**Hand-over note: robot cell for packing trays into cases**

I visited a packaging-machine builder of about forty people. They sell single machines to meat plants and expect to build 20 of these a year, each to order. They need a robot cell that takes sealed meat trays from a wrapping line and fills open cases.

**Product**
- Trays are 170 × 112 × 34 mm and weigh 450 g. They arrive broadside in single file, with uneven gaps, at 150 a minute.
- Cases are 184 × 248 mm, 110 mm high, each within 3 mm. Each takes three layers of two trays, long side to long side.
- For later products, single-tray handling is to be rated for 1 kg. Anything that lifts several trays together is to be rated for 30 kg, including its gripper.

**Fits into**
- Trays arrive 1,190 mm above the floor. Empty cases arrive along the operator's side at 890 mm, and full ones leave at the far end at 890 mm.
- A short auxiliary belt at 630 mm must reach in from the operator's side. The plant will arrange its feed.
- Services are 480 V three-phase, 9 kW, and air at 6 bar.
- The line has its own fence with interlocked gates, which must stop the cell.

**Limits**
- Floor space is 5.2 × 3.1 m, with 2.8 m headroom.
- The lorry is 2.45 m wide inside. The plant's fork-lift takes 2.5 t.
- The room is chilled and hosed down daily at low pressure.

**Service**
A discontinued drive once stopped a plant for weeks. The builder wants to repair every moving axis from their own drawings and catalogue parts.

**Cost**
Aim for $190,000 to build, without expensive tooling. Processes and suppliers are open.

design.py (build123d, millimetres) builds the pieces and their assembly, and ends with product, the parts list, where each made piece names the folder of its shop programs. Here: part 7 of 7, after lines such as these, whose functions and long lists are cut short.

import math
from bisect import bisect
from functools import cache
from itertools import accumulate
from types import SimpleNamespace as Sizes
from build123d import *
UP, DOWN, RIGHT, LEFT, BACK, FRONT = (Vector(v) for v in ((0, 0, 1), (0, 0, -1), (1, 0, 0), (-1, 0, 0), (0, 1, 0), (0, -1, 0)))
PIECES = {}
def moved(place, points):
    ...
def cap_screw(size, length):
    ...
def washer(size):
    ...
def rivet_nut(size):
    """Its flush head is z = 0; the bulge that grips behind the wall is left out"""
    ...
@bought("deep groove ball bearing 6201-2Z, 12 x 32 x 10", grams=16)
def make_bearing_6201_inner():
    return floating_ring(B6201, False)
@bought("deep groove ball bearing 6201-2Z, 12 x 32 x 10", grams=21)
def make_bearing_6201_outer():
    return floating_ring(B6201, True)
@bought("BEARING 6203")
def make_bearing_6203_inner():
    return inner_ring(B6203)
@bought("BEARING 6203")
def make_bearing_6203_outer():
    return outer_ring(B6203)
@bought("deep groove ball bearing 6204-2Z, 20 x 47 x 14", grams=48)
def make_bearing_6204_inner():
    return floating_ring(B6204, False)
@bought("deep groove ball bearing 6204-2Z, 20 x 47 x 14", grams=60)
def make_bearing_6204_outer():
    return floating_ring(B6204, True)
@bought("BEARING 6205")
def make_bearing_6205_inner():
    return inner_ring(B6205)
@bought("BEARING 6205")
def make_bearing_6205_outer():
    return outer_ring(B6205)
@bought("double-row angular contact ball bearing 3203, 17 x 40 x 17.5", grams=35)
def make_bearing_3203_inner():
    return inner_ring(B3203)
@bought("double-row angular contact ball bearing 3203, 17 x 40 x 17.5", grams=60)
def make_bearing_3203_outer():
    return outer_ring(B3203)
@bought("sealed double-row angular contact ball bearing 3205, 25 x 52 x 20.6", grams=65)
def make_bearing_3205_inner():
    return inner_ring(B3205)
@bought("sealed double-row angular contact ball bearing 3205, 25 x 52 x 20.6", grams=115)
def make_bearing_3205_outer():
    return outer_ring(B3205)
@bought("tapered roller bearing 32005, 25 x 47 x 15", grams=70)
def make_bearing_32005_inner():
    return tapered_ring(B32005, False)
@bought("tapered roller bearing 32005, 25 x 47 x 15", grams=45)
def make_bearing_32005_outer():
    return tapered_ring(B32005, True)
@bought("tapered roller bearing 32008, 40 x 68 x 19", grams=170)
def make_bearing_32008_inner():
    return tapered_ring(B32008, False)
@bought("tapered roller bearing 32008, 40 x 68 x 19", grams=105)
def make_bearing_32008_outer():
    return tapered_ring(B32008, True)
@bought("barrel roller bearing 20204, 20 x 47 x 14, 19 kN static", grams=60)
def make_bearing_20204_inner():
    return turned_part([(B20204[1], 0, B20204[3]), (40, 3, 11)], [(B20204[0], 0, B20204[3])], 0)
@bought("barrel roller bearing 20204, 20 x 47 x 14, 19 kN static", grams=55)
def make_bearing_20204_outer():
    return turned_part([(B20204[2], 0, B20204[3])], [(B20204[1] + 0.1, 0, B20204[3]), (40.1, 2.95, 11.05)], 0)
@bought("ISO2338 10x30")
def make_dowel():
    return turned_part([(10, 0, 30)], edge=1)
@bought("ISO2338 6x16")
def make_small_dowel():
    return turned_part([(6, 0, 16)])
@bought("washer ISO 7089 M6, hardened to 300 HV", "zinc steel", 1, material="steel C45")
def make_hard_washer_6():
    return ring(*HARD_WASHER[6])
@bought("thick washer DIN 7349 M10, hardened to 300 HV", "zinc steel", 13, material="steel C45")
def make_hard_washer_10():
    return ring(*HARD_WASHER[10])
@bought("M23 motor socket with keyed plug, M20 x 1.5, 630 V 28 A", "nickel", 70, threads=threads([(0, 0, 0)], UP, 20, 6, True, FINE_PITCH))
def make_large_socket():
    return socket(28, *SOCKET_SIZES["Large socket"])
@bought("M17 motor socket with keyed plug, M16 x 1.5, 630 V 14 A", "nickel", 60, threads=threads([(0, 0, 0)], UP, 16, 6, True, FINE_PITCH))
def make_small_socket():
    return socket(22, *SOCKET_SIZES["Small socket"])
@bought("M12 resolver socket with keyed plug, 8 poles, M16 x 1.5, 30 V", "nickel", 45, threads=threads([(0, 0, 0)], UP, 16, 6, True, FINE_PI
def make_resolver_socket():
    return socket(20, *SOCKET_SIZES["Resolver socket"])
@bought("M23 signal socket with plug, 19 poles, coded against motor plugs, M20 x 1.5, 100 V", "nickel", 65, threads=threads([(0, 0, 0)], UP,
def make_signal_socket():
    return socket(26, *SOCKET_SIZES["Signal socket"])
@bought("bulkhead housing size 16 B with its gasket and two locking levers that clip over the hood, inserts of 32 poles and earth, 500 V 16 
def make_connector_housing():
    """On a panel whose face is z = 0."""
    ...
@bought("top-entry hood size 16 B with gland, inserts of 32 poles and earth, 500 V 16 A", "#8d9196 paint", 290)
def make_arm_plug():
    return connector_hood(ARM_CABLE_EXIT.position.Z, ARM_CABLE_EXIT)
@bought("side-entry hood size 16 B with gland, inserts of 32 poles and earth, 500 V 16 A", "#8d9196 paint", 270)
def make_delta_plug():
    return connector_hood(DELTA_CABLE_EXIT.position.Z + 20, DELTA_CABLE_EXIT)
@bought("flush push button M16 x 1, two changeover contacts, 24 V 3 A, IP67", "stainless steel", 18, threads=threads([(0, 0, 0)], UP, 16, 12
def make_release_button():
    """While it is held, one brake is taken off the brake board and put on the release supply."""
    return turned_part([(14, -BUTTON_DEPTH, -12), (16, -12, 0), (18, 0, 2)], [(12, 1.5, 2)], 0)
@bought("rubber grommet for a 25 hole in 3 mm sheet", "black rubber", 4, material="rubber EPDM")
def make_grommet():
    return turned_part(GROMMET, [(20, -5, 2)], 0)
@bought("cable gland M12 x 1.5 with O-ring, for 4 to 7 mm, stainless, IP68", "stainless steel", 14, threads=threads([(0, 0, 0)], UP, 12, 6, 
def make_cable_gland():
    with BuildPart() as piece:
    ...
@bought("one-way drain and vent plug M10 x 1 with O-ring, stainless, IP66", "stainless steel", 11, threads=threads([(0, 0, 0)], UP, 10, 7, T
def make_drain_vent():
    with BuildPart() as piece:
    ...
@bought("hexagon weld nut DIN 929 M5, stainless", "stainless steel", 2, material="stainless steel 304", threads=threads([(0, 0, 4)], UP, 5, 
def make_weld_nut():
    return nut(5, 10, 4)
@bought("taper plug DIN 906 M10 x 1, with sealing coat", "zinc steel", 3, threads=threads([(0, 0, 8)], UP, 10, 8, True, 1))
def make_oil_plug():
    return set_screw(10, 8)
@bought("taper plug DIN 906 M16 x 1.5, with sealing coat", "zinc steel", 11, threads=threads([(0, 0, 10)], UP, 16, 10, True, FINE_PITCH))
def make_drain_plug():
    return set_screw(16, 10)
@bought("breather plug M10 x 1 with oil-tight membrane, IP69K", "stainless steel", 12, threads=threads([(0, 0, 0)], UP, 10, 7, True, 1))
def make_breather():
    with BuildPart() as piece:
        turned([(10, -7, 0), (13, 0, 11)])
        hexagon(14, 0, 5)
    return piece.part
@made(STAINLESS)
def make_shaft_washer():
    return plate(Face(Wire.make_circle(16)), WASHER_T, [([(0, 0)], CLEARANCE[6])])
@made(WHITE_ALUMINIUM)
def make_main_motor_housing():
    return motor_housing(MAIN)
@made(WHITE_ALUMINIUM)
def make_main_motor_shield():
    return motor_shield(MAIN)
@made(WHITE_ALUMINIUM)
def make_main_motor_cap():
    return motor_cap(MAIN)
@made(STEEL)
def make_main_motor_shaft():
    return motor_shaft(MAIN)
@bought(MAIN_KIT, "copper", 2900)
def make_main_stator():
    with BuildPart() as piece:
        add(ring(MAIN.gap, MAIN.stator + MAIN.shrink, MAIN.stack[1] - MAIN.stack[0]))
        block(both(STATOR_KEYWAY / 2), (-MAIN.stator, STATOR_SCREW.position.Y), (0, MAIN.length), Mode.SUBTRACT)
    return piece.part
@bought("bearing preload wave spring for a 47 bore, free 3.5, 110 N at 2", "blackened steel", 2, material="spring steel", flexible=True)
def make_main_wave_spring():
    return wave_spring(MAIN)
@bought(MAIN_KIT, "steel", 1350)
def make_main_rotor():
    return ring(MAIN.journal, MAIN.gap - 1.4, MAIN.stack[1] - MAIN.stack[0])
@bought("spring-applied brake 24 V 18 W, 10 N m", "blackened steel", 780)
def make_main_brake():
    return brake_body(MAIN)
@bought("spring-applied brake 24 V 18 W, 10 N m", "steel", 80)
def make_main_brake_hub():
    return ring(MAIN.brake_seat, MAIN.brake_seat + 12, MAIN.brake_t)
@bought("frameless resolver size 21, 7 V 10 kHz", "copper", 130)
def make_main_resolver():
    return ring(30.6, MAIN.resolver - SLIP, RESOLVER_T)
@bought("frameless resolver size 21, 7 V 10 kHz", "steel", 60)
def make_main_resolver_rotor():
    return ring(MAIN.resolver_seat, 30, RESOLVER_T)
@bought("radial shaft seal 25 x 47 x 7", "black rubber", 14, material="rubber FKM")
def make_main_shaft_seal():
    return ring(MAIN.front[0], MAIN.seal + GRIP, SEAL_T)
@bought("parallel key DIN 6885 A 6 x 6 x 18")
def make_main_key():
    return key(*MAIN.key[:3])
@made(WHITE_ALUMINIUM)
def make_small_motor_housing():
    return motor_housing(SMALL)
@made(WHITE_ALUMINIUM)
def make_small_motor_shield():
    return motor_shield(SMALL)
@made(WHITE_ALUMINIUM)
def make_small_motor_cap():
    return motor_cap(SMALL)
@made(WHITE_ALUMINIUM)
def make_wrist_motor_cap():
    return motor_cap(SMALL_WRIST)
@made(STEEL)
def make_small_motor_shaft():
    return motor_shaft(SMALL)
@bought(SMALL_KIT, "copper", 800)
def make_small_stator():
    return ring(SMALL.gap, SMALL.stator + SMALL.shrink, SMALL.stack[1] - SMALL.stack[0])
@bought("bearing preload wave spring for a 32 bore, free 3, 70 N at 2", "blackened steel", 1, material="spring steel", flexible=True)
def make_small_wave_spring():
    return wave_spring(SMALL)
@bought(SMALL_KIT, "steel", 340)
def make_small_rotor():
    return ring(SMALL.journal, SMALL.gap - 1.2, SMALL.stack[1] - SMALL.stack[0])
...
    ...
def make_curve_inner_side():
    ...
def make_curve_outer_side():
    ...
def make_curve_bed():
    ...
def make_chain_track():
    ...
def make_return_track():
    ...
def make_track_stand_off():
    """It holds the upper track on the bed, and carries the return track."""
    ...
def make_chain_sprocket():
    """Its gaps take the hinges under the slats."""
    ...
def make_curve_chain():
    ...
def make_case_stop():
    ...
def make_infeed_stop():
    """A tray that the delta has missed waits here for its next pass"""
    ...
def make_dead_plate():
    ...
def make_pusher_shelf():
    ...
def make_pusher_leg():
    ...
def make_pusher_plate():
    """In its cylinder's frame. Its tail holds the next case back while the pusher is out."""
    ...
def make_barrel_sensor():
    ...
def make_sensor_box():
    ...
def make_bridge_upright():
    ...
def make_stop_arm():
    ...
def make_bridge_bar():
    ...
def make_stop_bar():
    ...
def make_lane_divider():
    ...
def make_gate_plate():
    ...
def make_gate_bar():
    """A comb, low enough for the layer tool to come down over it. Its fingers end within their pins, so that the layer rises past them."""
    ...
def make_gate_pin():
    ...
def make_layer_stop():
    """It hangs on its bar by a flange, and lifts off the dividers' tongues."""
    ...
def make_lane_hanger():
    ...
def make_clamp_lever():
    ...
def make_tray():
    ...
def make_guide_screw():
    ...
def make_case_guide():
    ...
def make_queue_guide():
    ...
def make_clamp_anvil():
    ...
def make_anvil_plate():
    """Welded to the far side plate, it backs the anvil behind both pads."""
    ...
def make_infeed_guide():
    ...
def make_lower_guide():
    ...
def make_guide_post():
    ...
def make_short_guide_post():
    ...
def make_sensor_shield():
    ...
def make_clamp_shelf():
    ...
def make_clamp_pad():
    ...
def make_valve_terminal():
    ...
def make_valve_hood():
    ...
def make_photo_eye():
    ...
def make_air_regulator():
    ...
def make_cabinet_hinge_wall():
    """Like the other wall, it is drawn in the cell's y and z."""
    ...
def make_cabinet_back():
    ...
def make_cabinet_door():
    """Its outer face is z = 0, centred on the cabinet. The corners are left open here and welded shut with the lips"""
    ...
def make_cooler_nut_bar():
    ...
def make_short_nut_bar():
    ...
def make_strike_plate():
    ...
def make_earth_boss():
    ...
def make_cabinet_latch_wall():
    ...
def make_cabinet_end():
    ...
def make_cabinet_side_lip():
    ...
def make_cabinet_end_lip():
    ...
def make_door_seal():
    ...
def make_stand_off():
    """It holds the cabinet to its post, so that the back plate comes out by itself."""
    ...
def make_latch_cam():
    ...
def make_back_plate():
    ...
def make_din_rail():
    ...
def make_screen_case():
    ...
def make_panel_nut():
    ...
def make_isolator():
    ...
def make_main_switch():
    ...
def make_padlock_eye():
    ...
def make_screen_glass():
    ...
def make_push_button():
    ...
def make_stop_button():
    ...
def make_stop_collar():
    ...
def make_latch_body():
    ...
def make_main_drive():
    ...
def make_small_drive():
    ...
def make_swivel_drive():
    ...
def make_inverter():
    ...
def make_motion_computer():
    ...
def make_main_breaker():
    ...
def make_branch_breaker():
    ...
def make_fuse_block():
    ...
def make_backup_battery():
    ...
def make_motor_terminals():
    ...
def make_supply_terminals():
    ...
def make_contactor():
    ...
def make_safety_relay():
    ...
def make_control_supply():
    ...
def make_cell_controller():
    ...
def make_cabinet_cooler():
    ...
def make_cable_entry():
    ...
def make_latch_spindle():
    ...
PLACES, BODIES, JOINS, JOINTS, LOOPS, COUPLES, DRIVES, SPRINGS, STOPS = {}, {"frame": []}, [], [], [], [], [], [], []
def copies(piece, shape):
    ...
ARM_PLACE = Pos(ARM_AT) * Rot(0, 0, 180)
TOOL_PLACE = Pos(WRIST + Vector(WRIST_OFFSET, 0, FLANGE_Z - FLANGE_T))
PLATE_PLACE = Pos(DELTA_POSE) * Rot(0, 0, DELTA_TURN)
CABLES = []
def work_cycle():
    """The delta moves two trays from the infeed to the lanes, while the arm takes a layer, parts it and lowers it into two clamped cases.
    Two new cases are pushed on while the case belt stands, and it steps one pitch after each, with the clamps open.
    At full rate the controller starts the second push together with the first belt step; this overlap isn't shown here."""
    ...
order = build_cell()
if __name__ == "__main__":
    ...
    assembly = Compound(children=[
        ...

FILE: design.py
        *copies("Medium drum", make_medium_drum()),  # Medium drum
        *copies("Wide drum", make_wide_drum()),  # Wide drum
        *copies("Large drum", make_large_drum()),  # Large drum
        *copies("Drum disc", make_drum_disc()),  # Drum disc
        *copies("Large drum disc", make_large_drum_disc()),  # Large drum disc
        *copies("Narrow return bar", make_narrow_return_bar()),  # Narrow return bar
        *copies("Medium return bar", make_medium_return_bar()),  # Medium return bar
        *copies("Wide return bar", make_wide_return_bar()),  # Wide return bar
        *copies("Infeed leg", make_infeed_leg()),  # Infeed leg
        *copies("Layer leg", make_layer_leg()),  # Layer leg
        *copies("Case leg", make_case_leg()),  # Case leg
        *copies("Bearing pad", make_bearing_pad()),  # Bearing pad
        *copies("Gearmotor pad", make_gearmotor_pad()),  # Gearmotor pad
        *copies("Saddle", make_saddle()),  # Saddle
        *copies("Saddle foot", make_saddle_foot()),  # Saddle foot
        *copies("Nose frame", make_nose_frame()),  # Nose frame
        *copies("Infeed table leg", make_infeed_table_leg()),  # Infeed table leg
        *copies("Infeed floor leg", make_infeed_floor_leg()),  # Infeed floor leg
        *copies("Curve leg", make_curve_leg()),  # Curve leg
        *copies("Curve short leg", make_curve_short_leg()),  # Curve short leg
        *copies("Curve leg tie", make_curve_leg_tie()),  # Curve leg tie
        *copies("Guide bracket", make_guide_bracket()),  # Guide bracket
        *copies("Shaft key", make_shaft_key()),  # Shaft key
        *copies("Infeed table", make_infeed_table()),  # Infeed table
        *copies("Bearing flange", make_bearing_flange()),  # Bearing flange
        *copies("Bearing insert", make_bearing_insert()),  # Bearing insert
        *copies("Take up frame", make_take_up_frame()),  # Take up frame
        *copies("Take up insert", make_take_up_insert()),  # Take up insert
        *copies("Set screw", make_set_screw()),  # Set screw
        *copies("Gearmotor", make_gearmotor()),  # Gearmotor
        *copies("Gearmotor output", make_gearmotor_output()),  # Gearmotor output
        *copies("Curve inner side", make_curve_inner_side()),  # Curve inner side
        *copies("Curve outer side", make_curve_outer_side()),  # Curve outer side
        *copies("Curve bed", make_curve_bed()),  # Curve bed
        *copies("Chain track", make_chain_track()),  # Chain track
        *copies("Return track", make_return_track()),  # Return track
        *copies("Track stand off", make_track_stand_off()),  # Track stand off
        *copies("Chain sprocket", make_chain_sprocket()),  # Chain sprocket
        *copies("Curve chain", make_curve_chain()),  # Curve chain
        *copies("Case stop", make_case_stop()),  # Case stop
        *copies("Infeed stop", make_infeed_stop()),  # Infeed stop
        *copies("Dead plate", make_dead_plate()),  # Dead plate
        *copies("Pusher shelf", make_pusher_shelf()),  # Pusher shelf
        *copies("Pusher leg", make_pusher_leg()),  # Pusher leg
        *copies("Pusher plate", make_pusher_plate()),  # Pusher plate
        *copies("Barrel sensor", make_barrel_sensor()),  # Barrel sensor
        *copies("Sensor box", make_sensor_box()),  # Sensor box
        *copies("Bridge upright", make_bridge_upright()),  # Bridge upright
        *copies("Stop arm", make_stop_arm()),  # Stop arm
        *copies("Bridge bar", make_bridge_bar()),  # Bridge bar
        *copies("Stop bar", make_stop_bar()),  # Stop bar
        *copies("Lane divider", make_lane_divider()),  # Lane divider
        *copies("Gate plate", make_gate_plate()),  # Gate plate
        *copies("Gate bar", make_gate_bar()),  # Gate bar
        *copies("Gate pin", make_gate_pin()),  # Gate pin
        *copies("Layer stop", make_layer_stop()),  # Layer stop
        *copies("Lane hanger", make_lane_hanger()),  # Lane hanger
        *copies("Clamp lever", make_clamp_lever()),  # Clamp lever
        *copies("Tray", make_tray()),  # Tray
        *copies("Guide screw", make_guide_screw()),  # Guide screw

        *copies("Case guide", make_case_guide()),  # Case guide
        *copies("Queue guide", make_queue_guide()),  # Queue guide
        *copies("Clamp anvil", make_clamp_anvil()),  # Clamp anvil
        *copies("Anvil plate", make_anvil_plate()),  # Anvil plate
        *copies("Infeed guide", make_infeed_guide()),  # Infeed guide
        *copies("Lower guide", make_lower_guide()),  # Lower guide
        *copies("Guide post", make_guide_post()),  # Guide post
        *copies("Short guide post", make_short_guide_post()),  # Short guide post
        *copies("Sensor shield", make_sensor_shield()),  # Sensor shield
        *copies("Clamp shelf", make_clamp_shelf()),  # Clamp shelf
        *copies("Clamp pad", make_clamp_pad()),  # Clamp pad
        *copies("Valve terminal", make_valve_terminal()),  # Valve terminal
        *copies("Valve hood", make_valve_hood()),  # Valve hood
        *copies("Photo eye", make_photo_eye()),  # Photo eye
        *copies("Air regulator", make_air_regulator()),  # Air regulator
        *copies("Cabinet hinge wall", make_cabinet_hinge_wall()),  # Cabinet hinge wall
        *copies("Cabinet back", make_cabinet_back()),  # Cabinet back
        *copies("Cabinet door", make_cabinet_door()),  # Cabinet door
        *copies("Cooler nut bar", make_cooler_nut_bar()),  # Cooler nut bar
        *copies("Short nut bar", make_short_nut_bar()),  # Short nut bar
        *copies("Strike plate", make_strike_plate()),  # Strike plate
        *copies("Earth boss", make_earth_boss()),  # Earth boss
        *copies("Cabinet latch wall", make_cabinet_latch_wall()),  # Cabinet latch wall
        *copies("Cabinet end", make_cabinet_end()),  # Cabinet end
        *copies("Cabinet side lip", make_cabinet_side_lip()),  # Cabinet side lip
        *copies("Cabinet end lip", make_cabinet_end_lip()),  # Cabinet end lip
        *copies("Door seal", make_door_seal()),  # Door seal
        *copies("Stand off", make_stand_off()),  # Stand off
        *copies("Latch cam", make_latch_cam()),  # Latch cam
        *copies("Back plate", make_back_plate()),  # Back plate
        *copies("Din rail", make_din_rail()),  # Din rail
        *copies("Screen case", make_screen_case()),  # Screen case
        *copies("Panel nut", make_panel_nut()),  # Panel nut
        *copies("Isolator", make_isolator()),  # Isolator
        *copies("Main switch", make_main_switch()),  # Main switch
        *copies("Padlock eye", make_padlock_eye()),  # Padlock eye
        *copies("Screen glass", make_screen_glass()),  # Screen glass
        *copies("Push button", make_push_button()),  # Push button
        *copies("Stop button", make_stop_button()),  # Stop button
        *copies("Stop collar", make_stop_collar()),  # Stop collar
        *copies("Latch body", make_latch_body()),  # Latch body
        *copies("Main drive", make_main_drive()),  # Main drive
        *copies("Small drive", make_small_drive()),  # Small drive
        *copies("Swivel drive", make_swivel_drive()),  # Swivel drive
        *copies("Inverter", make_inverter()),  # Inverter
        *copies("Motion computer", make_motion_computer()),  # Motion computer
        *copies("Main breaker", make_main_breaker()),  # Main breaker
        *copies("Branch breaker", make_branch_breaker()),  # Branch breaker
        *copies("Fuse block", make_fuse_block()),  # Fuse block
        *copies("Backup battery", make_backup_battery()),  # Backup battery
        *copies("Motor terminals", make_motor_terminals()),  # Motor terminals
        *copies("Supply terminals", make_supply_terminals()),  # Supply terminals
        *copies("Contactor", make_contactor()),  # Contactor
        *copies("Safety relay", make_safety_relay()),  # Safety relay
        *copies("Control supply", make_control_supply()),  # Control supply
        *copies("Cell controller", make_cell_controller()),  # Cell controller
        *copies("Cabinet cooler", make_cabinet_cooler()),  # Cabinet cooler
        *copies("Cable entry", make_cable_entry()),  # Cable entry
        *copies("Latch spindle", make_latch_spindle()),  # Latch spindle
        *copies("Washer M6", washer(6)),  # Washer M6
        *copies("Screw M6x12", cap_screw(6, 12)),  # Screw M6x12
        *copies("Rivet nut M5", rivet_nut(5)),  # Rivet nut M5
        *copies("Screw M5x40", cap_screw(5, 40)),  # Screw M5x40
        *copies("Screw M5x10", cap_screw(5, 10)),  # Screw M5x10
        *copies("Screw M8x20", cap_screw(8, 20)),  # Screw M8x20
        *copies("Washer M10", washer(10)),  # Washer M10
        *copies("Screw M10x25", cap_screw(10, 25)),  # Screw M10x25
        *copies("Screw M6x18", cap_screw(6, 18)),  # Screw M6x18
        *copies("Washer M8", washer(8)),  # Washer M8
        *copies("Screw M6x16", cap_screw(6, 16)),  # Screw M6x16
        *copies("Screw M6x20", cap_screw(6, 20)),  # Screw M6x20
        *copies("Steel screw M8x65", cap_screw(8, 65)),  # Steel screw M8x65
        *copies("Steel screw M6x25", cap_screw(6, 25)),  # Steel screw M6x25
        *copies("Steel screw M8x50", cap_screw(8, 50)),  # Steel screw M8x50
        *copies("Screw M4x35", cap_screw(4, 35)),  # Screw M4x35
        *copies("Screw M5x80", cap_screw(5, 80)),  # Screw M5x80
        *copies("Screw M8x25", cap_screw(8, 25)),  # Screw M8x25
        *copies("Screw M8x35", cap_screw(8, 35)),  # Screw M8x35
        *copies("Steel screw M10x40", cap_screw(10, 40)),  # Steel screw M10x40
        *copies("Screw M4x10", cap_screw(4, 10)),  # Screw M4x10
        *copies("Screw M3x8", cap_screw(3, 8)),  # Screw M3x8
        *copies("Screw M5x16", cap_screw(5, 16)),  # Screw M5x16
        *copies("Steel screw M12x40", cap_screw(12, 40)),  # Steel screw M12x40
        *copies("Steel screw M10x45", cap_screw(10, 45)),  # Steel screw M10x45
        *copies("Steel screw M5x40", cap_screw(5, 40)),  # Steel screw M5x40
        *copies("Screw M3x30", cap_screw(3, 30)),  # Screw M3x30
        *copies("Screw M4x70", cap_screw(4, 70)),  # Screw M4x70
        *copies("Screw M5x20", cap_screw(5, 20)),  # Screw M5x20
        *copies("Steel screw M5x25", cap_screw(5, 25)),  # Steel screw M5x25
        *copies("Steel screw M10x35", cap_screw(10, 35)),  # Steel screw M10x35
        *copies("Washer M16", washer(16)),  # Washer M16
        *copies("Washer M5", washer(5)),  # Washer M5
        *copies("Screw M5x30", cap_screw(5, 30)),  # Screw M5x30
        *copies("Steel screw M16x50", cap_screw(16, 50)),  # Steel screw M16x50
        *copies("Screw M8x30", cap_screw(8, 30)),  # Screw M8x30
        *copies("Screw M3x16", cap_screw(3, 16)),  # Screw M3x16
        *copies("Screw M10x80", cap_screw(10, 80)),  # Screw M10x80
        *copies("Steel screw M6x70", cap_screw(6, 70)),  # Steel screw M6x70
        *copies("Screw M16x200", cap_screw(16, 200)),  # Screw M16x200
        *copies("Screw M4x12", cap_screw(4, 12)),  # Screw M4x12
        *copies("Screw M4x25", cap_screw(4, 25)),  # Screw M4x25
        *copies("Rivet nut M10", rivet_nut(10)),  # Rivet nut M10
        *copies("Screw M5x12", cap_screw(5, 12)),  # Screw M5x12
        *copies("Screw M10x16", cap_screw(10, 16)),  # Screw M10x16
        *copies("Screw M5x8", cap_screw(5, 8)),  # Screw M5x8
        *copies("Rivet nut M6", rivet_nut(6)),  # Rivet nut M6
    ])

    product = {
        "name": "Modular case packing cell with a delta robot and a four-axis arm",
        "yearly": 20,

        "pieces": PIECES,
        "bodies": BODIES,
        "joins": JOINS,
        "joints": JOINTS,
        "loops": LOOPS,
        "couples": COUPLES,
        "stops": STOPS,
        "springs": SPRINGS,
        "drives": DRIVES,
        "tolerances": {piece: {"features": [{"at": list(p + UP * z), "size": "H7", "position": DOWEL_POSITION} for p in LID_DOWELS]}
                       for piece, z in (("Deck", DECK_TOP - DOWEL_DEPTH / 2), ("Deck lid", LID_T / 2))},
        # The arm's 30 kg include its tool
        "tools": [{"on": "Tool flange-1", "at": list((ARM_PLACE * TOOL_PLACE).position), "payload_kg": 30},
                  {"on": "Picker plate-1", "at": list(DELTA_POSE + UP * (SWIVEL_Z - PICKER_T - CUP_T)), "payload_kg": 1}],
        # Supply rails
        #   480 V three-phase, 32 A: mains cable (5 x 6 mm2), supply terminals, main switch (on the back plate, turned by the door's handle), main breaker. Two contactors in series feed three 16 A branches: main drives, small drives, inverters.
        #   Two more 16 A branches, before the contactors, feed the control supply and the cooler.
        #   24 V, 20 A: from the control supply through the fuse block to the motion computer, cell controller, safety relay and the logic of all thirteen drives, and through a contactor's fourth contact to the brake board.
        #   A fuse of its own, before the contactors, feeds the brake release buttons through a pair in each robot's power cable.
        #   7.2 V: the backup battery keeps the turn counters of the two measurement boards alive, through the signal cables; a diode on each board stops charging.
        #   Earth: a wire each to box, door and frame; the back plate by the terminals' foot; both robots and every motor by a core of their power cables.
        #   Air, 6 bar: dump valve, regulator, valve terminal, tool valve.
        # Motors, brakes and feedback
        #   The motion computer's field bus runs through all drives, and carries their set-points and rotor angles.
        #   Arm axes 1 to 3: three main drives (peak 18 A); wrist: small drive 1 (peak 7.5 A); by the motor terminals and the arm power cable (13 x 1.5 mm2 and five pairs) to 22 of the connector's 32 poles.
        #   Delta axes 1 to 3: small drives 2 to 4, by the motor terminals and the delta power cable (10 x 1.5 mm2 and four pairs) to 17 poles. Delta rotation: the 24 V swivel drive, by its own hybrid cable, encoder included.
        #   Seven brakes, 0.75 A at most each: the brake board's seven outputs, by the motor terminals, the release buttons' resting contacts and a pair in each motor's lead.
        #   Seven resolvers: each by its own lead to its robot's measurement board, and from there by the signal cable to the motion computer.
        #   Five conveyor motors with their encoders: one inverter and one hybrid cable each.
        # Sensors, valves and stops
        #   The tool's valve, ejectors and vacuum switches: the arm signal cable. Camera: Ethernet and 24 V from the motion computer. Buttons and touch panel: the cell controller.
        #   Both stop buttons, the light barrier, the door's switch and lock, and the gates of the line's fence: two channels each to the safety relay. The cell cannot start with the fence's input open.
        #   On a stop the drives brake at once; 0.3 s later safe torque off, both contactors, the brakes and the air drop, and only then is the door unlocked.
        #   Each cable is one sheath with all its cores; ring lugs and cable ties are left out
        "cables": CABLES,
        "order": order,
        "show": work_cycle(),
        "spec": {"grams": 2100000, "volts": 480, "watts": 9000,
                 "loads": [{"on": "Tool flange-1", "newtons": 600}, {"on": "Picker plate-1", "newtons": 100}],  # the payloads at 2 g and 10 g
                 "flows": [{"of": "air", "bar": 0.8, "in": list(DELTA_POSE + UP * (MOVING_T / 2 + SWIVEL_T + 12)), "out": list(cup), "bore": 4}
                           for cup in moved(PLATE_PLACE * Rot(0, 0, 120) * Pos(0, 0, SWIVEL_Z - PICKER_T - 20), PICKER_CUPS)]},
    }
